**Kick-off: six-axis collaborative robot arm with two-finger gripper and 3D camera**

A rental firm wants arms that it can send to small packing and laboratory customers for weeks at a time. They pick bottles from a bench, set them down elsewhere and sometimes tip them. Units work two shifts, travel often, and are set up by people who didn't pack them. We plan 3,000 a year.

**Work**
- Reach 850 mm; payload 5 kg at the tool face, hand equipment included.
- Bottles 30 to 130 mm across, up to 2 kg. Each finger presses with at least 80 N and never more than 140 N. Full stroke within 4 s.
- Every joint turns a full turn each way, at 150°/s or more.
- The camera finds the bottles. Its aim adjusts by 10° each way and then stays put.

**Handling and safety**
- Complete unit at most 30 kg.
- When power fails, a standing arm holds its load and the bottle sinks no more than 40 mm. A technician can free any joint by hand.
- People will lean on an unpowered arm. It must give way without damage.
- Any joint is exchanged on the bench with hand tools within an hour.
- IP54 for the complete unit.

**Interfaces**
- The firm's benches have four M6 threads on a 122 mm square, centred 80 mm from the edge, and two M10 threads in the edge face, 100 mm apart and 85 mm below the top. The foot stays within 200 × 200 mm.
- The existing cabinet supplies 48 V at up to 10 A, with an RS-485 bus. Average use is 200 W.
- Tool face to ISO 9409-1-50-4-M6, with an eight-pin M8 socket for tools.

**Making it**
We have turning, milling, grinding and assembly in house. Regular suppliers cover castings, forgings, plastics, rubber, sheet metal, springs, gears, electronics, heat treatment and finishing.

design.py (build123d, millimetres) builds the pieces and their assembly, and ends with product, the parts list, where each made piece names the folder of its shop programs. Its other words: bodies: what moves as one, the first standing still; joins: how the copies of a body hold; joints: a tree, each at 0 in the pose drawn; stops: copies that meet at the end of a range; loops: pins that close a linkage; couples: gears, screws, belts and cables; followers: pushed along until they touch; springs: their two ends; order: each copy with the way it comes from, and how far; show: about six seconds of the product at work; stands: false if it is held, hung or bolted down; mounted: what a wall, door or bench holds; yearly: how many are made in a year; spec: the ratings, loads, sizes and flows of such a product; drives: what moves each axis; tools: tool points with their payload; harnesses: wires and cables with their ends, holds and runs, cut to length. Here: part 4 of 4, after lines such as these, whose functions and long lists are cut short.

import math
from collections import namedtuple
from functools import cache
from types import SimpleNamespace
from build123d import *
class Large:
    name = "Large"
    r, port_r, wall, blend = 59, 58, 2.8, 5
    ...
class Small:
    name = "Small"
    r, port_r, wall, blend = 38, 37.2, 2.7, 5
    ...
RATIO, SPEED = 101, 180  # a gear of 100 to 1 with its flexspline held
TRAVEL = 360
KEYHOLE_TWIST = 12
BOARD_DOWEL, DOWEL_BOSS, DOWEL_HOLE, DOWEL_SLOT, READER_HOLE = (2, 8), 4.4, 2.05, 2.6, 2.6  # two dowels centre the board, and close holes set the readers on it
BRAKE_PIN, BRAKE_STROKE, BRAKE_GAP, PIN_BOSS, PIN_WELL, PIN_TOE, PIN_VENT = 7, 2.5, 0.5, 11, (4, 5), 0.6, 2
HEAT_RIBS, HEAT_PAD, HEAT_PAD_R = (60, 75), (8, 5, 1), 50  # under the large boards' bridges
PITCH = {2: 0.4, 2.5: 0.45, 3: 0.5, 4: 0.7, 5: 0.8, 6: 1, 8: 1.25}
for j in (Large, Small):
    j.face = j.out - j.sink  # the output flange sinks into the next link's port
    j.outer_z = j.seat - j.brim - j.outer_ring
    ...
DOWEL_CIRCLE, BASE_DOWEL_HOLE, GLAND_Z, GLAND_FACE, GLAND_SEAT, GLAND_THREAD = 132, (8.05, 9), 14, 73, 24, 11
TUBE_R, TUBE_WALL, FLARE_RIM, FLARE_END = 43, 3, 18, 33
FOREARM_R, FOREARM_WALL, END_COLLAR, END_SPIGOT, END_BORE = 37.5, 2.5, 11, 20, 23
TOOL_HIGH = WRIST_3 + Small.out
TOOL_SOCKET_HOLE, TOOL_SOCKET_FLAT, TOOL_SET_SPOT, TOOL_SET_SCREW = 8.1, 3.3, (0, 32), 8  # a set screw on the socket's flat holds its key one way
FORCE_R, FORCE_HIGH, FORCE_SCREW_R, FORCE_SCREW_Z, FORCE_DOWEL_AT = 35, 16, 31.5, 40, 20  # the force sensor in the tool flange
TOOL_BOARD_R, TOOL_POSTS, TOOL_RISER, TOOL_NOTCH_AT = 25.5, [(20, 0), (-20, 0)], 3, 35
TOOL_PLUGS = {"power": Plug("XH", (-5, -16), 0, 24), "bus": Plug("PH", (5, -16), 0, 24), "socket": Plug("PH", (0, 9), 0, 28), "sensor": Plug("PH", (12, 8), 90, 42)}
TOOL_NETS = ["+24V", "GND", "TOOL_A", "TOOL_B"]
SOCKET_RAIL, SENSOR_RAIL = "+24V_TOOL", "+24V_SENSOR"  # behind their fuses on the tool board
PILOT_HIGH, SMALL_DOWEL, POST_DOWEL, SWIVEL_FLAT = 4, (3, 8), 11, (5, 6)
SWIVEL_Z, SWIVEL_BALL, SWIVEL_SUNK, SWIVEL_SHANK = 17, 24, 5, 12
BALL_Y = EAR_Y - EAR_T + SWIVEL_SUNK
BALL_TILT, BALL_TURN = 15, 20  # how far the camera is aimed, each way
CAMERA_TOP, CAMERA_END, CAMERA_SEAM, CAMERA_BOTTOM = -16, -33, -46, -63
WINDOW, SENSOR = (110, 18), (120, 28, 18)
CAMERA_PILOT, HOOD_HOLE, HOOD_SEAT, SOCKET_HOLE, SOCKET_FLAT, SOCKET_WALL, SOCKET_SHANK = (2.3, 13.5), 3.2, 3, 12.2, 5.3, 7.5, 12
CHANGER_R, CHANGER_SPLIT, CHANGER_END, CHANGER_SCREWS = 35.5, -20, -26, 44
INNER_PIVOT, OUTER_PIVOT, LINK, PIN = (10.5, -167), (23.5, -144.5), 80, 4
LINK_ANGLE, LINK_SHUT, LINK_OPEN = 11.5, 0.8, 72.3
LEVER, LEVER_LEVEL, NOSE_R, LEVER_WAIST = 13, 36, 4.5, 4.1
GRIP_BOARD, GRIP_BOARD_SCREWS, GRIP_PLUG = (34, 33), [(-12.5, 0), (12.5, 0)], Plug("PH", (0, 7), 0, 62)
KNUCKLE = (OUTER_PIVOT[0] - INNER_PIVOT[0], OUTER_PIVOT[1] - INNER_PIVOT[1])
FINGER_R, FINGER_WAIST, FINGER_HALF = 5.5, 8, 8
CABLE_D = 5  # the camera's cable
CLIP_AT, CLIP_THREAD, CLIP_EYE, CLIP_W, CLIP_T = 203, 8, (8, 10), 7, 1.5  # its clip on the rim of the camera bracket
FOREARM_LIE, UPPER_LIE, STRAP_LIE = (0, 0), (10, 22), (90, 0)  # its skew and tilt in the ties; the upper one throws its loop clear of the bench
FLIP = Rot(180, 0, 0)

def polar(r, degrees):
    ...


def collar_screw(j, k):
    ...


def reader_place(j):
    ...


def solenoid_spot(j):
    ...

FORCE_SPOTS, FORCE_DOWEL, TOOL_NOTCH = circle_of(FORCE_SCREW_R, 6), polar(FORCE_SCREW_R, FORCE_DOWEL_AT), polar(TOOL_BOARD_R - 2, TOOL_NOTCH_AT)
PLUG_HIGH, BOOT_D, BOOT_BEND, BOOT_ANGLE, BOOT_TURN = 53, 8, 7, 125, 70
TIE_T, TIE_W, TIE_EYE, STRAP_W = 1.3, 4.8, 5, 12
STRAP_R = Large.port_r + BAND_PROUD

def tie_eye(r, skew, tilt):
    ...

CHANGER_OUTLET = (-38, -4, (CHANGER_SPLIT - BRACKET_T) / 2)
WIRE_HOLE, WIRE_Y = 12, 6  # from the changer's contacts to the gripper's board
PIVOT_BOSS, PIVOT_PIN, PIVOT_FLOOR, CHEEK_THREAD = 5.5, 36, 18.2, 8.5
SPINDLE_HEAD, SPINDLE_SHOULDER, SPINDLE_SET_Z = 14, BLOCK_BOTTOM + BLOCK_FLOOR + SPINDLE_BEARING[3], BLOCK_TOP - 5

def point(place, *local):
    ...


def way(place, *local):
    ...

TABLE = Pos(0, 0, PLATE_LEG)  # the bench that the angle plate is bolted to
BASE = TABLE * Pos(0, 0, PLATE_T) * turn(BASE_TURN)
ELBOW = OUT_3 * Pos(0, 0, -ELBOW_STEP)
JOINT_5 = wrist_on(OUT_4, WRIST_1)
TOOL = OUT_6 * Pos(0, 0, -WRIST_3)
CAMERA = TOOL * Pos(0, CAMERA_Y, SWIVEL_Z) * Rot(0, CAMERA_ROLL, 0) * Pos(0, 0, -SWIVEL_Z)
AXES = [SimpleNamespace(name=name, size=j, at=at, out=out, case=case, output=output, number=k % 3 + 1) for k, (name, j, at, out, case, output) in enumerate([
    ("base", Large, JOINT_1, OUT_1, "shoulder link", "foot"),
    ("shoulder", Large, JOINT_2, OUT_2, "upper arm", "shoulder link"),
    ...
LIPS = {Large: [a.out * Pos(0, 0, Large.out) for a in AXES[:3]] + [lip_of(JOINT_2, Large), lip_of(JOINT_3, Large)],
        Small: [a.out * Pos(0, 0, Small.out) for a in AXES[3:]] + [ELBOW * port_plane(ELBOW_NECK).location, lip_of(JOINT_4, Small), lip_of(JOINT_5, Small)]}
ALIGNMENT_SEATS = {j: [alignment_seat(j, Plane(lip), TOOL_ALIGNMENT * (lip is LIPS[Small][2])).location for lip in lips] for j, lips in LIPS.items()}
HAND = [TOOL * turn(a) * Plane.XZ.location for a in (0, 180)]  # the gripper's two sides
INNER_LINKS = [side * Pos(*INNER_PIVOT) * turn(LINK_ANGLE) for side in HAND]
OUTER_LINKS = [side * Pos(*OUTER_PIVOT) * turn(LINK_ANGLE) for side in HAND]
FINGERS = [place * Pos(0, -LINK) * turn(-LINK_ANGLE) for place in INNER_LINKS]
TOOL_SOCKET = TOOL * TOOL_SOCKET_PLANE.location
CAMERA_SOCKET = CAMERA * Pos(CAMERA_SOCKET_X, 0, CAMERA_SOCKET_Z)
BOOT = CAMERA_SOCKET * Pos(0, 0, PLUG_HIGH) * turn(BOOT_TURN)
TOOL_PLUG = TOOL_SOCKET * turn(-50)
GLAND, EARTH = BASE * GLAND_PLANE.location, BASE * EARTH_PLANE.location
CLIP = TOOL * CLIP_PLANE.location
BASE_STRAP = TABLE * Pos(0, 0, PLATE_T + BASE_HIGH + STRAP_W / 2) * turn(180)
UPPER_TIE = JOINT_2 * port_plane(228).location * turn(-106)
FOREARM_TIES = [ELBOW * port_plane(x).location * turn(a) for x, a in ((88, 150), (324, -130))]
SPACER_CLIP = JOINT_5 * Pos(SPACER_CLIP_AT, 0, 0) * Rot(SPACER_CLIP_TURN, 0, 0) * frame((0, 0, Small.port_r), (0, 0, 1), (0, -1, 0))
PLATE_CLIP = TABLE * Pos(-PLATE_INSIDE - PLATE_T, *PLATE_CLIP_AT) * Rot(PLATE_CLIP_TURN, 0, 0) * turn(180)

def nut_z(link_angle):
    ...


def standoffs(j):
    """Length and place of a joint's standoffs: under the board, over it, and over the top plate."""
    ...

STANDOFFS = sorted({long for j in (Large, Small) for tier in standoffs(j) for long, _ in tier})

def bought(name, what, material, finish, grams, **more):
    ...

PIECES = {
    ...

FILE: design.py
    **{name: {"bought": what} for name, what in {
        "Base dowel": "ISO2338 8x16", "Cable gland": "GLAND M16", "Reader screw": "ISO4762 M2.5x14", "Encoder set screw": "ISO4026 M2x2.5",
        "Clinch nut": "CLINCH M2.5",
        "Tool board screw": "ISO4762 M3x5", "Tool dowel": "ISO2338 6x18",
        "Swivel screw": "ISO4762 M4x10", "Post screw": "ISO4762 M6x12", "Hood screw": "ISO4762 M4x10", "Camera screw": "TAPPING 2.9x13",
        "Tool screw": "ISO4762 M6x20", "Yoke screw": "ISO10642 M5x12", "Cheek screw": "ISO7380 M4x12", "Shell screw": "ISO10642 M3x12", "Spindle nut": "ISO4035 M8",
        "Gripper motor screw": "ISO4762 M3x30", "Gripper board screw": "ISO4762 M2x6", "Spindle set screw": "ISO4026 M3x4",
        "Earth screw": "ISO4762 M4x8", "Force sensor screw": "ISO4762 M3x30", "Small dowel": "ISO2338 {}x{}".format(*SMALL_DOWEL),
        "Board dowel": "ISO2338 {}x{}".format(*BOARD_DOWEL), "Socket set screw": f"ISO4026 M3x{TOOL_SET_SCREW}", "Pivot pin": f"ISO2338 {PIN}x{PIVOT_PIN}", "Knuckle pin": f"ISO2338 {PIN}x24",
        "Upper knuckle pin": f"ISO2338 {PIN}x{2 * FINGER_HALF}", "Clip screw": "ISO4762 M3x8"}.items()},
    **bought("Cable clip", "screw-on cable clip for 5 mm, M3, nylon", "pa66", "black plastic", 0.6),
    **bought("Adhesive clip", "locking cable clip for 5 mm, nylon, on acrylic foam tape", "pa66", "black plastic", 1),
    **bought("Cable strap", f"hook-and-loop cable tie {STRAP_W} x 500, with an eye", "pa66", "black plastic", 4, flexible=True),
    **bought("Upper cable tie", "cable tie 4.8 x 200, nylon, 220 N, two in a row", "pa66", "black plastic", 2.5, flexible=True),
    **bought("Forearm cable tie", "cable tie 4.8 x 160, nylon, 220 N, two in a row", "pa66", "black plastic", 2, flexible=True)}


# ---- Names of the copies
def copies(piece, count, first=1):
    return [f"{piece}-{first + k}" for k in range(count)]


def own(a, piece, count=1):
    """An axis's copies of a piece that comes in two sizes."""
    return copies(f"{a.size.name} {piece}", count, (a.number - 1) * count + 1)


def owns(a, *pieces):
    return [own(a, piece)[0] for piece in pieces]


def shared(a, piece, count=lambda j: 1):
    """An axis's copies of a piece that both sizes use."""
    return copies(piece, count(a.size), 1 + sum(count(b.size) for b in AXES[:AXES.index(a)]))


def standoff_tiers(a):
    names = {n: iter(shared(a, f"Standoff {n}", lambda j: sum(long == n for tier in standoffs(j) for long, _ in tier))) for n in STANDOFFS}
    return [[next(names[long]) for long, _ in tier] for tier in standoffs(a.size)]


def coupling(j, number):
    return copies(f"{j.name} coupling screw", 2 * j.group, (number - 1) * 2 * j.group + 1)


def of_side(k, *pieces):
    """The copies on one side of the gripper."""
    return [f"{piece}-{k + 1}" for piece in pieces]


def pair(j):
    return 2


def per_rib(j):
    return len(HEAT_RIBS) * (j is Large)


def per_post(j):
    return len(j.posts)


# ---- Bodies, joins and joints
BODIES = {name: [] for name in ("foot", "shoulder link", "upper arm", "forearm", "first wrist link", "second wrist link", "hand")}
JOINS, JOINTS, COUPLES, DRIVES, FOLLOWERS, SPRINGS = [], [], [], [], [], []
# Screws and nuts in metal are set with medium thread lock. Dowels (m6) and shaft seals are drawn at their nominal sizes, without their oversize
# The clutch spring clamps a brake star between its linings: it holds 200 or 34 N m at the joint, and slips before the gear's limit for an emergency stop.
# The elbow folds until the wrist meets the shoulder; the controller stops it before.
for a in AXES:
    j, rotor, brake, carried = a.size, f"{a.name} rotor", f"{a.name} brake pin", a in AXES[:2]  # the first two housings turn on their outputs
    inner_rings, outer_rings, nuts = own(a, "bearing inner ring", 2), own(a, "bearing outer ring", 2), shared(a, "Clinch nut", pair)
    on_board = shared(a, "Brake solenoid") + shared(a, "Motor encoder reader") + shared(a, "Output encoder reader")
    disc_screw, ring_screw = shared(a, "Encoder set screw", pair)
    plunger, linings, pads = f"{a.name} plunger", own(a, "brake lining", 2), shared(a, "Thermal pad", per_rib)
    BODIES[a.case] += [*owns(a, "housing", "motor stator", "motor windings", "flexspline", "crossed roller outer ring", "output seal", "grease shield", "shaft seal", "drive board", "top plate", "gasket", "cap"),
                       outer_rings[0], *own(a, "gear screw", j.gear_screws), *sum(standoff_tiers(a), []), *nuts, *on_board,
                       *shared(a, "Solenoid nut"), *shared(a, "Reader screw", pair), *shared(a, "Cap screw", per_post), *shared(a, "Pin spring"), *shared(a, "Board dowel", pair), *shared(a, "Warning label"), *pads]
    BODIES[a.output] += [*owns(a, "crossed roller inner ring", "circular spline", "output flange", "hollow axle", "wave washer", "encoder ring", "slide ring", "band"),
                         outer_rings[1], ring_screw, *own(a, "flange screw", j.gear_screws), *coupling(j, a.number), *shared(a, "Large alignment screw", lambda size: size is Large),
                         *shared(a, "Alignment screw", lambda size: size is Small)]
    BODIES[rotor] = owns(a, "motor shaft", "motor rotor", "wave generator", "encoder hub", "brake star", "pressure ring", "clutch spring", "circlip", "encoder disc", "axle bush") + [*inner_rings, *linings, disc_screw]
    BODIES[brake], BODIES[plunger] = own(a, "brake pin"), own(a, "solenoid plunger")
    JOINS += [[*owns(a, first, second), how] for first, second, how in (
        ("motor stator", "housing", "glue"), ("motor rotor", "motor shaft", "glue"), ("wave generator", "motor shaft", "press"), ("encoder hub", "motor shaft", "press"),
        ("axle bush", "motor shaft", "press"), ("hollow axle", "output flange", "glue"), ("shaft seal", "grease shield", "press"), ("grease shield", "housing", "glue"),
        ("output seal", "housing", "press"), ("band", "output flange", "press"), ("slide ring", "band", "press"), ("circlip", "encoder hub", "snap"), ("gasket", "cap", "glue"))]
    JOINS += [[lining, *own(a, "brake star"), "glue"] for lining in linings] + [[pad, *own(a, "housing"), "glue"] for pad in pads]
    JOINS += [[inner, *own(a, "motor shaft"), "press"] for inner in inner_rings] + [[outer_rings[0], *own(a, "housing"), "glue"]]
    JOINS += [[dowel, *own(a, "housing"), "press"] for dowel in shared(a, "Board dowel", pair)]
    JOINS += [[nut, *own(a, "drive board"), "press"] for nut in nuts] + [[*shared(a, "Brake solenoid"), *own(a, "drive board"), "solder"]]
    JOINS += [[*shared(a, "Warning label"), *own(a, "top plate"), "glue"]]
    hinge = {"type": "hinge", "axis": way(a.at, 0, 0, 1)}
    JOINTS += [{"name": a.name, **hinge, "at": point(a.at, 0, 0, j.outer_z + j.outer_ring / 2), "on": a.output if carried else a.case, "moves": a.case if carried else a.output, "range": [-TRAVEL, TRAVEL]},
               {"name": rotor, **hinge, "at": point(a.at, 0, 0, j.bearing_z), "on": a.case, "moves": rotor},
               {"name": plunger, **hinge, "type": "slide", "at": point(a.at, *solenoid_spot(j), j.board_top), "on": a.case, "moves": plunger, "range": [0, BRAKE_STROKE]},
               {"name": brake, **hinge, "type": "slide", "at": point(a.at, *solenoid_spot(j), j.guide_top - 2), "on": a.case, "moves": brake, "range": [0, BRAKE_STROKE]}]
    FOLLOWERS += [{"joint": brake, "between": owns(a, "brake pin", "solenoid plunger"), "toward": 1}]
    SPRINGS += [{"copy": shared(a, "Pin spring")[0], "from": [a.case, point(a.at, *solenoid_spot(j), j.pin_floor)], "to": [brake, point(a.at, *solenoid_spot(j), j.pin_z + PIN_WELL[1])]}]
    COUPLES += [{"follows": rotor, "drive": a.name, "ratio": -RATIO if carried else RATIO, "between": owns(a, "wave generator", "circular spline"), "unit": True}]
    DRIVES += [{"joint": a.name, "by": owns(a, "motor stator", "motor rotor"), "rated": j.rated, "peak": j.peak, "speed": SPEED, "brake": True}]

BRACKET_PIECES = ["Camera bracket-1", "Camera ear-1", *copies("Ear screw", 2), "Ball clamp-1", *copies("Swivel screw", 2), "Cable clip-1", "Clip screw-1"]
BODIES["camera"] = ["Camera swivel-1", "Camera post-1", "Swivel clamp screw-1", "Camera foot-1", "Small dowel-2", "Post screw-1", "Camera hood-1", *copies("Hood screw", 2),
                    "Camera tray-1", "Depth sensor-1", *copies("Camera screw", 4), "Camera socket-1", "Socket nut-1", "Camera plug-1", "Camera plug boot-1"]
JOINTS += [{"name": "camera ball", "type": "ball", "on": "hand", "moves": "camera", "at": point(TOOL, 0, BALL_Y, SWIVEL_Z), "axis": way(TOOL, 0, -1, 0),
            "range": {"tilt": [-BALL_TILT, BALL_TILT], "lean": [-BALL_TILT, BALL_TILT], "turn": [-BALL_TURN, BALL_TURN]}, "holds_by": ["Ball clamp-1", "Camera swivel-1"]}]
CHANGER_PIECES = ["Changer robot side-1", "Changer tool side-1", "Changer outlet-1"]
BODIES["foot"] += ["Angle plate-1", "Base-1", "Cable strap-1", "Adhesive clip-2"]
BODIES["upper arm"] += ["Upper tube-1", *coupling(Large, 4), *coupling(Large, 5), *copies("Large alignment screw", 2, 4), *copies("Large band", 2, 4), "Upper cable tie-1"]
BODIES["forearm"] += ["Elbow piece-1", "Forearm tube-1", *copies("Forearm end", 2), *coupling(Small, 4), *coupling(Small, 5), *copies("Small band", 2, 4), *copies("Forearm cable tie", 2),
                      *copies("Alignment screw", 2, 4)]
BODIES["first wrist link"] += ["Wrist spacer-1", *coupling(Small, 6), "Small band-6", "Alignment screw-6", "Adhesive clip-1"]
BODIES["hand"] += ["Tool flange-1", "Force sensor-1", *copies("Force sensor screw", 6), "Small dowel-1",
                   "Tool board-1", *copies("Tool board screw", 2), "Tool socket-1", "Socket set screw-1", "Tool plug-1", "Tool dowel-1", *BRACKET_PIECES, *CHANGER_PIECES,
                   *copies("Tool screw", 4), "Gripper yoke-1", *copies("Yoke screw", 2), *copies("Cheek screw", 8), "Gripper front shell-1", "Gripper back shell-1", *copies("Shell screw", 4),
                   "Spindle block-1", "Spindle bearing outer ring-1", "Spindle sleeve-1", "Gripper motor-1", *copies("Gripper motor screw", 2), "Gripper board-1", *copies("Gripper board screw", 2), *copies("Pivot pin", 4)]
BODIES["spindle"] = ["Lead screw-1", "Gripper motor shaft-1", "Spindle set screw-1", "Spindle bearing inner ring-1", "Spindle nut-1"]
BODIES["nut"] = ["Lead nut-1"]
JOINS += [[dowel, "Angle plate-1", "press"] for dowel in copies("Base dowel", 2)] + [[band, "Upper tube-1", "press"] for band in copies("Large band", 2, 4)]
JOINS += [[end, "Forearm tube-1", "glue"] for end in copies("Forearm end", 2)] + [[tie, "Forearm tube-1", "tie"] for tie in copies("Forearm cable tie", 2)]
JOINS += [[pin, "Gripper front shell-1", "press"] for pin in copies("Pivot pin", 4)]
JOINS += [["Small band-4", "Forearm end-1", "press"], ["Small band-5", "Forearm end-2", "press"], ["Small band-6", "Wrist spacer-1", "press"], ["Upper cable tie-1", "Upper tube-1", "tie"],
          ["Cable strap-1", "Large band-1", "tie"], ["Adhesive clip-1", "Wrist spacer-1", "glue"], ["Adhesive clip-2", "Angle plate-1", "glue"],
          ["Small dowel-1", "Tool flange-1", "press"], ["Small dowel-2", "Camera foot-1", "press"],
          ["Tool dowel-1", "Force sensor-1", "press"], ["Gripper board-1", "Gripper motor-1", "solder"], ["Depth sensor-1", "Camera tray-1", "glue"],
          ["Spindle bearing outer ring-1", "Spindle block-1", "press"], ["Spindle bearing inner ring-1", "Lead screw-1", "press"]]

LEAD = -PITCH[8] / 360
NUT_RANGE = [round(nut_z(angle) - nut_z(LINK_ANGLE), 2) for angle in (LINK_OPEN, LINK_SHUT)]
JOINTS += [{"name": "grip", "type": "slide", "on": "hand", "moves": "nut", "at": point(TOOL, 0, 0, nut_z(LINK_ANGLE)), "axis": way(TOOL, 0, 0, 1), "range": NUT_RANGE},
           {"name": "spindle", "type": "hinge", "on": "hand", "moves": "spindle", "at": point(TOOL, 0, 0, SPINDLE_SHOULDER), "axis": way(TOOL, 0, 0, 1), "range": [round(z / LEAD) for z in NUT_RANGE[::-1]]}]
COUPLES += [{"follows": "grip", "drive": "spindle", "ratio": LEAD, "between": ["Lead nut-1", "Lead screw-1"]}]
DRIVES += [{"joint": "spindle", "by": ["Gripper motor-1", "Gripper motor shaft-1"], "rated": 0.8, "peak": 0.9, "speed": 1350}]  # the peak is what the bridge's shunt lets through
LOOPS = []
for k, side in enumerate(("right", "left")):
    inner, outer, finger, pin = f"{side} inner link", f"{side} outer link", f"{side} finger", {"axis": way(HAND[k], 0, 0, 1)}
    inner_link, cover, mirrored_cover, strip = BODIES[inner] = of_side(k, "Inner link", "Link cover", "Mirrored link cover", "Link strip")
    outer_link, outer_strip = BODIES[outer] = of_side(k, "Outer link", "Outer strip")
    tip, pad, core, *pins = of_side(k, "Finger", "Finger pad", "Pad core", "Knuckle pin", "Upper knuckle pin")
    BODIES[finger] = [tip, pad, core, *pins, *copies("Pad screw", 2, 2 * k + 1)]
    JOINS += [[cover, inner_link, "press"], [mirrored_cover, inner_link, "press"], [strip, inner_link, "glue"], [outer_strip, outer_link, "glue"], [pad, core, "overmould"],
              *([knuckle_pin, tip, "press"] for knuckle_pin in pins)]
    JOINTS += [{"name": moves, "type": "hinge", "on": on, "moves": moves, "at": point(place, 0, 0, 0), **pin}
               for on, moves, place in (("hand", outer, OUTER_LINKS[k]), ("hand", inner, INNER_LINKS[k]), (inner, finger, FINGERS[k]))]
    LOOPS += [{"between": [finger, outer], "at": point(FINGERS[k], *KNUCKLE, 0), **pin},
              {"type": "slot", "between": ["nut", outer], "at": point(OUTER_LINKS[k], *polar(LEVER, 180 - LEVER_LEVEL), 0), "along": way(HAND[k], 1, 0, 0), **pin}]


# ---- Order of assembly
def put(names, place, travel, *local):
    """From the place's +z, or from the given way."""
    return {"put": [names] if isinstance(names, str) else names, "from": way(place, *(local or (0, 0, 1))), "travel": travel}


def first(*names):
    return {"put": list(names)}


def group(name, *steps):
    return {"group": name, "steps": list(steps)}


def twist_on(name, lip, side):
    """Over the heads of the coupling screws and along the keyholes; side 1 brings the flange, -1 the screws."""
    return {**put(name, lip, 40, 0, 0, side), "turn": {"at": point(lip, 0, 0, 0), "axis": way(lip, 0, 0, 1), "angle": -side * KEYHOLE_TWIST}}


def stretch_on(*names):
    """A band is stretched over the link; a slide ring is slit with a knife and sprung round its neck, but drawn closed"""
    return [{"put": [name], "in_place": "opened"} for name in names]


def joint_group(a, *last):
    j, gear_side, n = a.size, a.at * FLIP, a.name
    rear, front = zip(own(a, "bearing inner ring", 2), own(a, "bearing outer ring", 2))
    low, middle, high = standoff_tiers(a)
    under, over = own(a, "brake lining", 2)
    disc_screw, ring_screw = shared(a, "Encoder set screw", pair)
    reader, key = a.at * reader_place(j), a.at * collar_screw(j, 0).location
    return [
        group(f"{n} shaft", first(*own(a, "motor shaft")), put(own(a, "motor rotor"), gear_side, 80), put(own(a, "axle bush"), a.at, 10)),
        group(f"{n} shield", first(*own(a, "grease shield")), put(own(a, "shaft seal"), a.at, 10)),
        group(f"{n} output", first(*own(a, "output flange")), put(own(a, "hollow axle"), gear_side, 120), put(own(a, "wave washer"), a.at, 120)),
        group(f"{n} brake", first(*own(a, "encoder hub")), *[put(copy, a.at, 20) for copy in (under, *own(a, "brake star"), over, *owns(a, "pressure ring", "clutch spring", "circlip"))]),
        group(f"{n} board", first(*own(a, "drive board")), put(shared(a, "Clinch nut", pair), gear_side, 10), put(shared(a, "Brake solenoid") + own(a, "solenoid plunger"), a.at, 10),
              put(shared(a, "Solenoid nut"), gear_side, 10)),
        group(f"{n} joint", first(*own(a, "housing")), put(shared(a, "Board dowel", pair), a.at, 50),
              put(owns(a, "motor stator", "motor windings"), gear_side, 80), put(list(rear), gear_side, 80), put(f"@{n} shaft", gear_side, 100), put(f"@{n} shield", gear_side, 60),
              put(shared(a, "Pin spring"), a.at, 60), put(own(a, "brake pin"), a.at, 60), put(f"@{n} brake", a.at, 60),
              put(owns(a, "flexspline", "crossed roller outer ring", "crossed roller inner ring", "circular spline", "wave generator"), gear_side, 60),
              put(own(a, "gear screw", j.gear_screws), gear_side, 50), put(list(front), gear_side, 20), put(own(a, "output seal"), gear_side, 20),
              put(f"@{n} output", gear_side, 120), put(own(a, "flange screw", j.gear_screws), gear_side, 40),
              put(low + shared(a, "Thermal pad", per_rib), a.at, 70), put(f"@{n} board", a.at, 50), put(middle, a.at, 50), put(own(a, "encoder disc"), a.at, 40), put(disc_screw, key, 4),
              {"put": shared(a, "Motor encoder reader"), "path": [way(reader, 5.5, 0, 0), way(reader, 0, 0, 40)]},
              put(own(a, "encoder ring"), a.at, 40), put(ring_screw, key, 4), put(shared(a, "Output encoder reader"), a.at, 40), put(shared(a, "Reader screw", pair), a.at, 45),
              put(own(a, "top plate"), a.at, 40), put(shared(a, "Warning label"), a.at, 40), put(high, a.at, 40), *last)]


def preset(j, number):
    return put(coupling(j, number), LIPS[j][number - 1], 20)


def locked(number):
    return put(f"Large alignment screw-{number}", ALIGNMENT_SEATS[Large][number - 1], 25)


def sealed(a):
    return stretch_on(*owns(a, "slide ring", "band"))


def capped(a):
    return [group(f"{a.name} cap", first(*own(a, "cap")), put(own(a, "gasket"), a.at * FLIP, 45)), put(f"@{a.name} cap", a.at, 45), put(shared(a, "Cap screw", per_post), a.at, 45)]


def finger_group(k):
    side = HAND[k]
    return group(f"finger {k + 1}", first(*of_side(k, "Pad core")), put(of_side(k, "Finger pad"), side, 15, -1, 0, 0), put(of_side(k, "Finger"), side, 20, 1, 0, 0),
                 put(copies("Pad screw", 2, 2 * k + 1), side, 20, 1, 0, 0), put(of_side(k, "Inner link"), INNER_LINKS[k], 40, 0, 1, 0), put(of_side(k, "Outer link"), side, 30, 1, 0, 0),
                 put(of_side(k, "Knuckle pin", "Upper knuckle pin"), side, 30), put(of_side(k, "Link cover"), side, 10), put(of_side(k, "Mirrored link cover"), side, 10, 0, 0, -1),
                 put(of_side(k, "Link strip"), side, 10, -1, 0, 0), put(of_side(k, "Outer strip"), side, 10, 1, 0, 0))


UNDER_TOOL, UNDER_CAMERA = TOOL * FLIP, CAMERA * FLIP
ORDER = [
    group("base", first("Base-1"), put("Cable gland-1", GLAND, 20), put("Earth screw-1", EARTH, 20), preset(Large, 1)),
    first("Angle plate-1"), put(copies("Base dowel", 2), BASE, 20), put("@base", BASE, 20), put(copies("Base bolt", 4), BASE, 100),
    *joint_group(AXES[0], preset(Large, 2)), twist_on("@base joint", LIPS[Large][0], 1), locked(1), *sealed(AXES[0]),
    *joint_group(AXES[1], preset(Large, 4)), twist_on("@shoulder joint", LIPS[Large][1], 1), locked(2), *sealed(AXES[1]),
    twist_on("Upper tube-1", LIPS[Large][3], 1), locked(4),
    *joint_group(AXES[2], preset(Large, 5)), twist_on("@elbow joint", LIPS[Large][4], -1), locked(5), *stretch_on("Large band-4", "Large band-5"),
    group("elbow piece", first("Elbow piece-1"), preset(Large, 3), preset(Small, 4)), twist_on("@elbow piece", LIPS[Large][2], -1), locked(3), *sealed(AXES[2]),
    group("forearm tube", first("Forearm tube-1"), put("Forearm end-1", LIPS[Small][3], 30, 0, 0, -1), put("Forearm end-2", LIPS[Small][4], 30, 0, 0, -1)), twist_on("@forearm tube", LIPS[Small][3], 1),
    *joint_group(AXES[3], preset(Small, 5)), twist_on("@wrist 1 joint", LIPS[Small][4], -1), *stretch_on("Small band-4", "Small band-5"),
    group("spacer", first("Wrist spacer-1"), preset(Small, 1)), twist_on("@spacer", LIPS[Small][0], -1), *sealed(AXES[3]),
    *joint_group(AXES[4], preset(Small, 6)), twist_on("@wrist 2 joint", LIPS[Small][5], -1), *stretch_on("Small band-6"),
    *joint_group(AXES[5], preset(Small, 2)), twist_on("@wrist 3 joint", LIPS[Small][1], -1), *sealed(AXES[4]),
    group("tool", first("Tool flange-1"), put("Tool socket-1", TOOL_SOCKET, 20), put("Socket set screw-1", UNDER_TOOL, 25),
          put("Small dowel-1", UNDER_TOOL, 20), put("Force sensor-1", UNDER_TOOL, 20), put(copies("Force sensor screw", 6), TOOL, 40),
          put("Tool board-1", TOOL, 40), put(copies("Tool board screw", 2), TOOL, 40),
          put("Tool dowel-1", UNDER_TOOL, 20), preset(Small, 3)), twist_on("@tool", LIPS[Small][2], -1), *sealed(AXES[5]),
    *[put(screw, seat, 20) for screw, seat in zip(copies("Alignment screw", 6), ALIGNMENT_SEATS[Small])],
    *[step for a in AXES for step in capped(a)],
    group("camera hood", first("Camera foot-1"), put("Small dowel-2", CAMERA, 10), put("Camera post-1", CAMERA, 10), put("Post screw-1", UNDER_CAMERA, 25), put("Camera hood-1", UNDER_CAMERA, 20),
          put(copies("Hood screw", 2), UNDER_CAMERA, 45), put("Camera socket-1", CAMERA, 20), put("Socket nut-1", UNDER_CAMERA, 25)),
    group("camera", first("Camera tray-1"), put("Depth sensor-1", CAMERA, 25), put("@camera hood", CAMERA, 20), put(copies("Camera screw", 4), CAMERA, 35)),
    group("bracket", first("Camera ear-1"), put("Camera swivel-1", HAND[1], 70), put("Ball clamp-1", HAND[1], 10), put(copies("Swivel screw", 2), HAND[1], 25),
          put("Camera bracket-1", HAND[1], 20), put(copies("Ear screw", 2), HAND[0], 25), put("Cable clip-1", CLIP, 10), put("Clip screw-1", CLIP, 20)),
    put("@bracket", UNDER_TOOL, 50), put(CHANGER_PIECES, UNDER_TOOL, 30), put(copies("Tool screw", 4), UNDER_TOOL, 40), put("Tool plug-1", TOOL_SOCKET, 20),
    # The changer's halves go on as one and are screwed through
    put("Gripper yoke-1", UNDER_TOOL, 20), put(copies("Yoke screw", 2), UNDER_TOOL, 70),
    group("spindle", first("Gripper motor-1", "Gripper motor shaft-1"), put("Gripper board-1", TOOL, 10), put(copies("Gripper board screw", 2), TOOL, 20), put("Lead screw-1", UNDER_TOOL, 20),
          put("Spindle set screw-1", TOOL, 20, 1, 0, 0)),
    group("gripper drive", first("Spindle block-1"), put(["Spindle bearing outer ring-1", "Spindle bearing inner ring-1"], TOOL, 30), put("Spindle sleeve-1", TOOL, 30), put("@spindle", TOOL, 70),
          put(copies("Gripper motor screw", 2), UNDER_TOOL, 40), put("Spindle nut-1", UNDER_TOOL, 50), put("Lead nut-1", UNDER_TOOL, 40)),
    finger_group(0), finger_group(1),
    group("gripper", first("Gripper front shell-1"), put(copies("Pivot pin", 4), HAND[1], 30), put("@gripper drive", HAND[1], 45), put("@finger 1", HAND[1], 45), put("@finger 2", HAND[1], 45)),
    # The gripper is hung in its yoke with its back open, and shut once its lead is plugged in.
    put("@gripper", UNDER_TOOL, 60), put(copies("Cheek screw", 4), TOOL, 20, 1, 0, 0), put(copies("Cheek screw", 4, 5), TOOL, 20, -1, 0, 0),
    put("Gripper back shell-1", HAND[1], 30), put(copies("Shell screw", 4), HAND[1], 35),
    put("@camera", HAND[0], 40), put("Swivel clamp screw-1", CAMERA, 20), put(["Camera plug-1", "Camera plug boot-1"], CAMERA, 20),
    put("Adhesive clip-1", SPACER_CLIP, 10, 1, 0, 0), put("Adhesive clip-2", PLATE_CLIP, 10, 1, 0, 0),
    *[{"put": [tie], "in_place": "tied"} for tie in ("Cable strap-1", "Upper cable tie-1", *copies("Forearm cable tie", 2))]]

# ---- Wiring
# 48 V, 10 A at most: from the cabinet, which fuses it, limits the arm's power to it and has the braking resistor; its stop circuit ramps the arm down and then opens it.
# It goes through the base cable and from drive board to drive board; a 3 A fuse on the elbow's board guards the wrists and the tool board. Each drive board clamps surges.
# Earth: a core and the screen of the base cable, to the base. Each housing returns to its board's ground through a standoff, a resistor and a capacitor.
# 12 V, 0.6 A and 3.3 V, 0.3 A: stepped down on each drive board, for the gate drivers and the brake's upper switch, and for the two controllers and the encoders.
# 24 V, 1.5 A: made on the tool board. A switch that limits the current to that, and a 1.5 A fuse, guard the tool socket; the force sensor has a fuse of 0.25 A.
# It goes through the tool cable and the changer to the gripper's board, whose bridge chops the motor's current at 1.4 A at most: 0.9 N m, and 1.5 kN on the spindle's bearing.
# The gripper's controller reads that current, and lowers the limit as the fingers open, so that a pad presses with 120 N at most.
# 5 V, 0.5 A: from the vision computer through the camera's cable.
# Motors: the three-phase bridge of their own board, by three leads. Gripper motor: the H-bridge of the board that is soldered to its back.
# Brakes: two low-side switches in series on the board on which the solenoid stands, one for each controller; without power the pin rises.
# The solenoid pulls in on the full 48 V for 0.1 s (0.5 A; 1.5 N when hot, against the spring's 0.6), and holds on a quarter of it by pulse width (2 N on its seat, against 1.1).
# Encoders: by spring contacts on the board, on a timer and the SPI.
# Bus: an RS-485 pair beside the 48 V wires, and a second one from the tool board to the force sensor and the gripper.
def points(place, *spots):
    return [point(place, *spot) for spot in spots]


def end_on(copy, by, place, at, out, **more):
    return {"on": copy, "by": by, "at": point(place, *at), "out": way(place, *out), **more}


def sockets(name, board, power, bus, **more):
    return {f"{name} power": {"board": board, "ref": power, **more}, f"{name} bus": {"board": board, "ref": bus, **more}}


THREADED = {"fitted_in_place": True}  # the crimped contacts are drawn through first, then latched into their housing


def through_axle(a, power=("axle power", "J1"), **when):
    """From the board over the top plate, where they are tied, down the hollow axle."""
    j, tie = a.size, f"{a.name} tie"
    arches = [{"via": [f"{a.name} axle {kind}", plug.lead, point(a.at, *(v / 2 for v in plug.spot), j.plate_z + 15), tie]} for kind, plug in (("power", j.plugs[power[0]]), ("bus", j.plugs["axle bus"]))]
    return SimpleNamespace(name=f"{a.name} axle", ends=sockets(f"{a.name} axle", *own(a, "drive board"), power[1], "J3", **THREADED, **when), runs=arches, hold=tie,
                           way=points(a.at, (0, 0, j.magnet_z), (0, 0, j.face)),
                           holds={tie: {"tie": own(a, "top plate")[0], "at": point(a.at, 0, 0, j.plate_z + 4.5), "along": way(a.at, 0, 0, 1), **when}})


def through_port(a, coupled):
    """From the board through its notch to the side port; they are led in as the coupling is shut."""
    j, fork, x = a.size, f"{a.name} fork", a.size.notch[0] + 5.5
    arches = [{"via": [f"{a.name} port {kind}", plug.lead, point(a.at, (x + plug.spot[0]) / 2, plug.spot[1] / 2 - 2, j.plate_z + 7), fork]} for kind in ("power", "bus") for plug in [j.plugs[f"port {kind}"]]]
    return SimpleNamespace(name=f"{a.name} port", ends=sockets(f"{a.name} port", *own(a, "drive board"), "J2", "J4", after=coupled), runs=arches, hold=fork, way=points(a.at, (x + 1, -4, 8)),
                           holds={fork: {"at": point(a.at, x, -5, j.board_top + 2), "along": way(a.at, 0, 0, 1)}})


IN_BASE = SimpleNamespace(name="strip", hold="strip", way=points(BASE, (-3, 0, 45)), holds={"gland": {"by": "Cable gland-1", "at": point(GLAND, 0, 0, 15), "along": way(GLAND, 0, 0, 1)}},
                          ends={"strip": {"by": "strip", "at": point(BASE, -35, 0, GLAND_Z), "along": way(BASE, 1, 0, 0)}, "cabinet": {"by": "open", "at": point(TABLE, -112, 85, -100), "out": [0, 0, 1]},
                                "earth": end_on("Earth screw-1", "ring M4", EARTH, (0, 0, 0), (0.8, -0.6, 0), row=way(EARTH, 0, 0, 1))},
                          runs=[{"via": ["cabinet", 200, *points(TABLE, (-110, 105, -40), (-84, 120, 10)), "gland", GLAND_FACE + 15 - 35, "strip"]},
                                {"via": ["strip", 95, point(BASE, -8, 22, 40), "earth"]}])
IN_TOOL = SimpleNamespace(name="tool", hold="tool fork", ends=sockets("tool", "Tool board-1", "J1", "J2"),  # a loop lets them be plugged before the tool flange goes on
                          way=points(TOOL, (-8, 9, 37), (-17, 4, 34), (-16, -5, 31), (-7, -5, 31)),
                          holds={"tool fork": {"at": point(TOOL, 1, 1, TOOL_HIGH - 12), "along": way(TOOL, 0, 1, 0)}},
                          runs=[{"via": [f"tool {kind}", TOOL_PLUGS[kind].lead, "tool fork"]} for kind in ("power", "bus")])


def wire_set(name, after, start, length, end, size, amps, *via, plus="+48V", earth=(), **more):
    def pin(side, kind, number):
        return f"strip.{number + 2 * (kind == 'bus')}" if side is IN_BASE else f"{side.name} {kind}.{number}"
    nets = [(plus, "power", 1, f"{size} PTFE flex red", amps), ("GND", "power", 2, f"{size} PTFE flex black", amps), ("BUS_A", "bus", 1, "AWG26 PTFE flex white", 0.05), ("BUS_B", "bus", 2, "AWG26 PTFE flex black", 0.05)]
    return {"name": name, "after": after, "ends": start.ends | end.ends, "holds": start.holds | end.holds, **more,
            "runs": [*start.runs, {"via": [start.hold, length, *start.way, *via, *end.way[::-1], end.hold], "cover": "twisted"}, *end.runs],
            "wires": [*([net, pin(start, kind, number), pin(end, kind, number), wire, load] for net, kind, number, wire, load in nets), *earth]}


def leads(name, unit, length, other, nets, size, amps, *via, **more):
    """The wires with which a bought unit comes: (net, colour) for each."""
    return {"name": name, "ends": {"unit": unit, "plug": other}, "runs": [{"via": ["unit", length, *via, "plug"]}], **more,
            "wires": [[net, f"unit.{k}", f"plug.{k}", f"{size} {colour}", amps] for k, (net, colour) in enumerate(nets, 1)]}


def motor_leads(a):
    j, x = a.size, a.size.notch[0] + 4.5
    u, v = j.plugs["motor"].spot
    unit = end_on(*own(a, "motor windings"), "lead", a.at, (j.stator_r - 2.7, 0, j.stack_top + j.winding - 0.5), (0.6, 0, 0.8), row=way(a.at, 0, 1, 0), pitch=1.8)
    return leads(f"Motor leads, {a.name}", unit, j.plugs["motor"].lead, {"board": own(a, "drive board")[0], "ref": "J5", **THREADED}, zip("UVW", ("blue", "yellow", "green")),
                 *(("AWG16 PTFE", 9.5) if j is Large else ("AWG22 PTFE", 1.5)), *points(a.at, (x, 4, j.board_z), ((x + u) / 2, v / 2 + 2, j.plate_z + (10 if j is Large else 3))), after=own(a, "top plate")[0])


def in_tie(copy, place, r, lie):
    eye = place * tie_eye(r, *lie)
    return {"by": copy, "at": point(eye, 0, 0, 0), "along": way(eye, 0, 0, 1), "after": copy}


def in_clip(copy, place):
    return {"by": copy, "at": point(place, TIE_EYE, 0, 0), "along": way(place, 0, 0, 1)}


def tool_cores(plus=TOOL_NETS[0]):
    return list(zip([plus, *TOOL_NETS[1:]], ("grey", "red", "white", "brown")))


ON_BENCH = [shared(a, "Warning label")[0] for a in AXES]  # a wire set is drawn through its axle and tested with its joint
HARNESSES = [
    *map(motor_leads, AXES),
    wire_set("Base cable", "Earth screw-1", IN_BASE, 242, through_axle(AXES[0], after="@base joint"), "AWG18", 8, earth=[["PE", "strip.5", "earth.1", "AWG18 green-yellow"]],
             cables=[{"kind": "5x1.0 screened robot cable", "d": 8, "from": "cabinet", "to": "strip", "cores": [
                 ["+48V", "1", "1", "red", 8], ["GND", "2", "2", "black", 8], ["BUS_A", "3", "3", "white 0.14 mm2", 0.05], ["BUS_B", "4", "4", "black 0.14 mm2", 0.05], ["PE", "5", "5", "green-yellow", 0]]}]),
    wire_set("Shoulder wires", ON_BENCH[1], through_port(AXES[0], "@shoulder joint"), 168, through_axle(AXES[1]), "AWG18", 8),
    wire_set("Upper arm wires", "Upper tube-1", through_port(AXES[1], "Upper tube-1"), 379, through_port(AXES[2], "@elbow joint"), "AWG18", 6),
    wire_set("Forearm wires", ON_BENCH[2], through_axle(AXES[2], ("wrist power", "J8")), 539, through_port(AXES[3], "@wrist 1 joint"), "AWG22", 2.5,
             *points(ELBOW, (2, 0, 32), (14, 0, 10), (40, 0, 0), (200, 0, 0)), plus="+48V_WRIST>+48V"),
    wire_set("Wrist 1 wires", ON_BENCH[3], through_axle(AXES[3]), 169, through_port(AXES[4], "@wrist 2 joint"), "AWG22", 2),
    wire_set("Wrist 2 wires", ON_BENCH[4], through_axle(AXES[4]), 129, through_port(AXES[5], "@wrist 3 joint"), "AWG24", 1.5),

    wire_set("Wrist 3 wires", ON_BENCH[5], through_axle(AXES[5]), 160, IN_TOOL, "AWG24", 0.9),
    leads("Tool socket leads", end_on("Tool socket-1", "lead", TOOL_SOCKET, (0, 0, -7), (0, 0, -1), row=way(TOOL, 1, 0, 0), pitch=1.2), TOOL_PLUGS["socket"].lead,
          {"board": "Tool board-1", "ref": "J3", **THREADED}, tool_cores(f"+24V>{SOCKET_RAIL}"), "AWG26 PTFE", 1.25, point(TOOL, 0, 15, 36), after="Tool board screw-1"),
    leads("Force sensor leads", end_on("Force sensor-1", "lead", TOOL, (*TOOL_NOTCH, FORCE_HIGH), (0, 0, 1), row=way(TOOL, *polar(1, TOOL_NOTCH_AT + 90), 0), pitch=1), TOOL_PLUGS["sensor"].lead,
          {"board": "Tool board-1", "ref": "J4"}, tool_cores(f"+24V>{SENSOR_RAIL}"), "AWG28 PTFE", 0.05, point(TOOL, 16, 11, 37), after="Tool board screw-1"),
    {"name": "Tool cable", "after": "Tool plug-1", "runs": [{"via": ["plug", 76, *points(TOOL, (-27, 42, -3), (-38, 20, -12)), "changer"]}],
     "ends": {"plug": end_on("Tool socket-1", "M8 8", TOOL_PLUG, (20, 0, 15), (1, 0, 0), drawn="Tool plug-1"), "changer": end_on("Changer outlet-1", "mould", TOOL, CHANGER_OUTLET, (0, 1, 0))},
     "cables": [{"kind": "4x0.25 cable", "d": 4, "from": "plug", "to": "changer", "cores": [[net, pin, str(k), colour, 1.25] for k, (pin, (net, colour)) in enumerate(zip("5812", tool_cores()), 1)]}]},
    leads("Gripper leads", end_on("Changer tool side-1", "lead", TOOL, (0, WIRE_Y, CHANGER_END + 3), (0, 0, -1), row=way(TOOL, 1, 0, 0), pitch=2), GRIP_PLUG.lead,
          {"board": "Gripper board-1", "ref": "J1", "after": "@gripper"}, tool_cores(), "AWG26 silicone", 1.25,
          *points(TOOL, (0, -2, -36), (-2, -10, -41), (5, -11, -45), (10, -3, -42)), after="Yoke screw-1"),
    leads("Camera leads", end_on("Camera socket-1", "lead", CAMERA_SOCKET, (0, 0, -SOCKET_SHANK), (0, 0, -1), row=way(CAMERA, 0, 1, 0), pitch=1.5), 90,
          end_on("Depth sensor-1", "JST GH 4", CAMERA, (-SENSOR[0] / 2, 0, CAMERA_BOTTOM + 9), (-1, 0, 0), row=way(CAMERA, 0, 1, 0)),
          zip(("+5V", "USB_D-", "USB_D+", "USB_GND"), ("red", "white", "green", "black")), "AWG28 PTFE", 0.5, *points(CAMERA, (-76, 8, -46), (-84, 17, -52), (-93, 5, -55), (-80, -4, -55)), after="Socket nut-1"),
    # The camera's cable has four loops, each let out far enough for the whole travel of the joints that it crosses:
    # below the wrist for wrists 2 and 3, behind it for wrist 1, behind the elbow, and beside the bench for base and shoulder
    {"name": "Camera cable", "after": "Adhesive clip-2", "cables": [{"kind": "black USB robot cable", "d": CABLE_D, "from": "plug", "to": "computer", "amps": 0.5}],
     "ends": {"plug": end_on("Camera socket-1", "M12 8", BOOT * Pos(BOOT_BEND, 0, 0) * Rot(0, BOOT_ANGLE, 0), (-BOOT_BEND, 0, 0), (0, 0, 1), drawn="Camera plug boot-1"),
              "computer": {"by": "open", "at": point(TABLE, -30, 230, 3), "out": [0, -1, 0]}},
     "holds": {"hand clip": {"by": "Cable clip-1", "at": point(CLIP, CLIP_EYE[0], 0, CLIP_EYE[1]), "along": way(TOOL, 0, 0, -1)},
               "wrist clip": in_clip("Adhesive clip-1", SPACER_CLIP), "plate clip": in_clip("Adhesive clip-2", PLATE_CLIP),
               "wrist tie": in_tie("Forearm cable tie-2", FOREARM_TIES[1], FOREARM_R, FOREARM_LIE), "elbow tie": in_tie("Forearm cable tie-1", FOREARM_TIES[0], FOREARM_R, FOREARM_LIE),
               "upper tie": in_tie("Upper cable tie-1", UPPER_TIE, TUBE_R, UPPER_LIE), "strap": in_tie("Cable strap-1", BASE_STRAP, STRAP_R, STRAP_LIE)},
     "runs": [["plug", 120, "hand clip"],
              ["hand clip", 670, *points(TABLE, (385, -80, 380), (330, -60, 270), (250, -40, 200), (170, -30, 270), (220, -25, 400)), "wrist clip"],
              ["wrist clip", 600, point(SPACER_CLIP, TIE_EYE, 0, 40), *points(JOINT_5, (75, -55, -80), (130, -50, -190), (210, -45, -190), (220, -45, -90), (160, -45, 10)), "wrist tie"],
              ["wrist tie", 275, *points(TABLE, (215, 74, 556), (180, 70, 524), (120, 57, 514), (72, 52, 548)), "elbow tie"],
              ["elbow tie", 600, *points(TABLE, (-60, 55, 585), (-160, 40, 590), (-200, -20, 560), (-130, -70, 510), (-70, -115, 450)), "upper tie"],
              ["upper tie", 1350, *points(TABLE, (-50, -125, 350), (-60, -100, 275), (-86, -70, 165), (-100, -50, 10), (-104, -50, -100), (-104, -40, -380), (-104, 40, -440), (-104, 130, -350)),
               point(PLATE_CLIP, 8, 0, -60), "plate clip"],
              ["plate clip", 300, *points(TABLE, (-95, -60, 10), (-75, -45, 85)), "strap", 260, "computer"]]}]

product = {
    "name": "Six-axis collaborative robot arm with two-finger gripper and 3D camera",
    "yearly": 3000,
    "pieces": PIECES,
    "bodies": BODIES,
    "joins": JOINS,
    "joints": JOINTS,
    "couples": COUPLES,
    "loops": LOOPS,
    "followers": FOLLOWERS,
    "springs": SPRINGS,
    "stops": [{"joint": "grip", "at": NUT_RANGE[0], "between": ["Lead nut-1", "Gripper front shell-1"]}, {"joint": "grip", "at": NUT_RANGE[1], "between": ["Finger pad-1", "Finger pad-2"]}],
    "drives": DRIVES,
    "tools": [{"on": "Force sensor-1", "at": point(TOOL, 0, 0, 0), "payload_kg": 5}],
    "order": ORDER,
    "harnesses": HARNESSES,
    "show": [
        {"move": {"spindle": 2400}, "seconds": 1.8},
        {"move": {"shoulder": -4, "elbow": -9, "wrist 1": -13}, "seconds": 0.8},
        {"move": {"spindle": 0}, "seconds": 1.8},
        {"move": {"shoulder": -8, "elbow": 24, "wrist 1": 16}, "seconds": 0.9},
        {"move": {"base": -45, "shoulder": -25, "elbow": 35, "wrist 1": 10, "wrist 3": -40}, "seconds": 1.2},
        {"move": {"wrist 2": 30}, "seconds": 0.7},
        {"move": {"base": 0, "shoulder": 0, "elbow": 0, "wrist 1": 0, "wrist 2": 0, "wrist 3": 0}, "seconds": 1.3}],
    "stands": False,
    "mounted": ["Angle plate-1"],
    # The arm weighs 20.6 kg with its 6 m cable; gripper and changer 1.4, angle plate 3.3 and camera with bracket 0.8 are estimates.
    # IP54 is the arm's; gripper and camera are drawn without seals
    "spec": {"grams": 26100, "volts": 48, "watts": 200, "ip": 54},
}
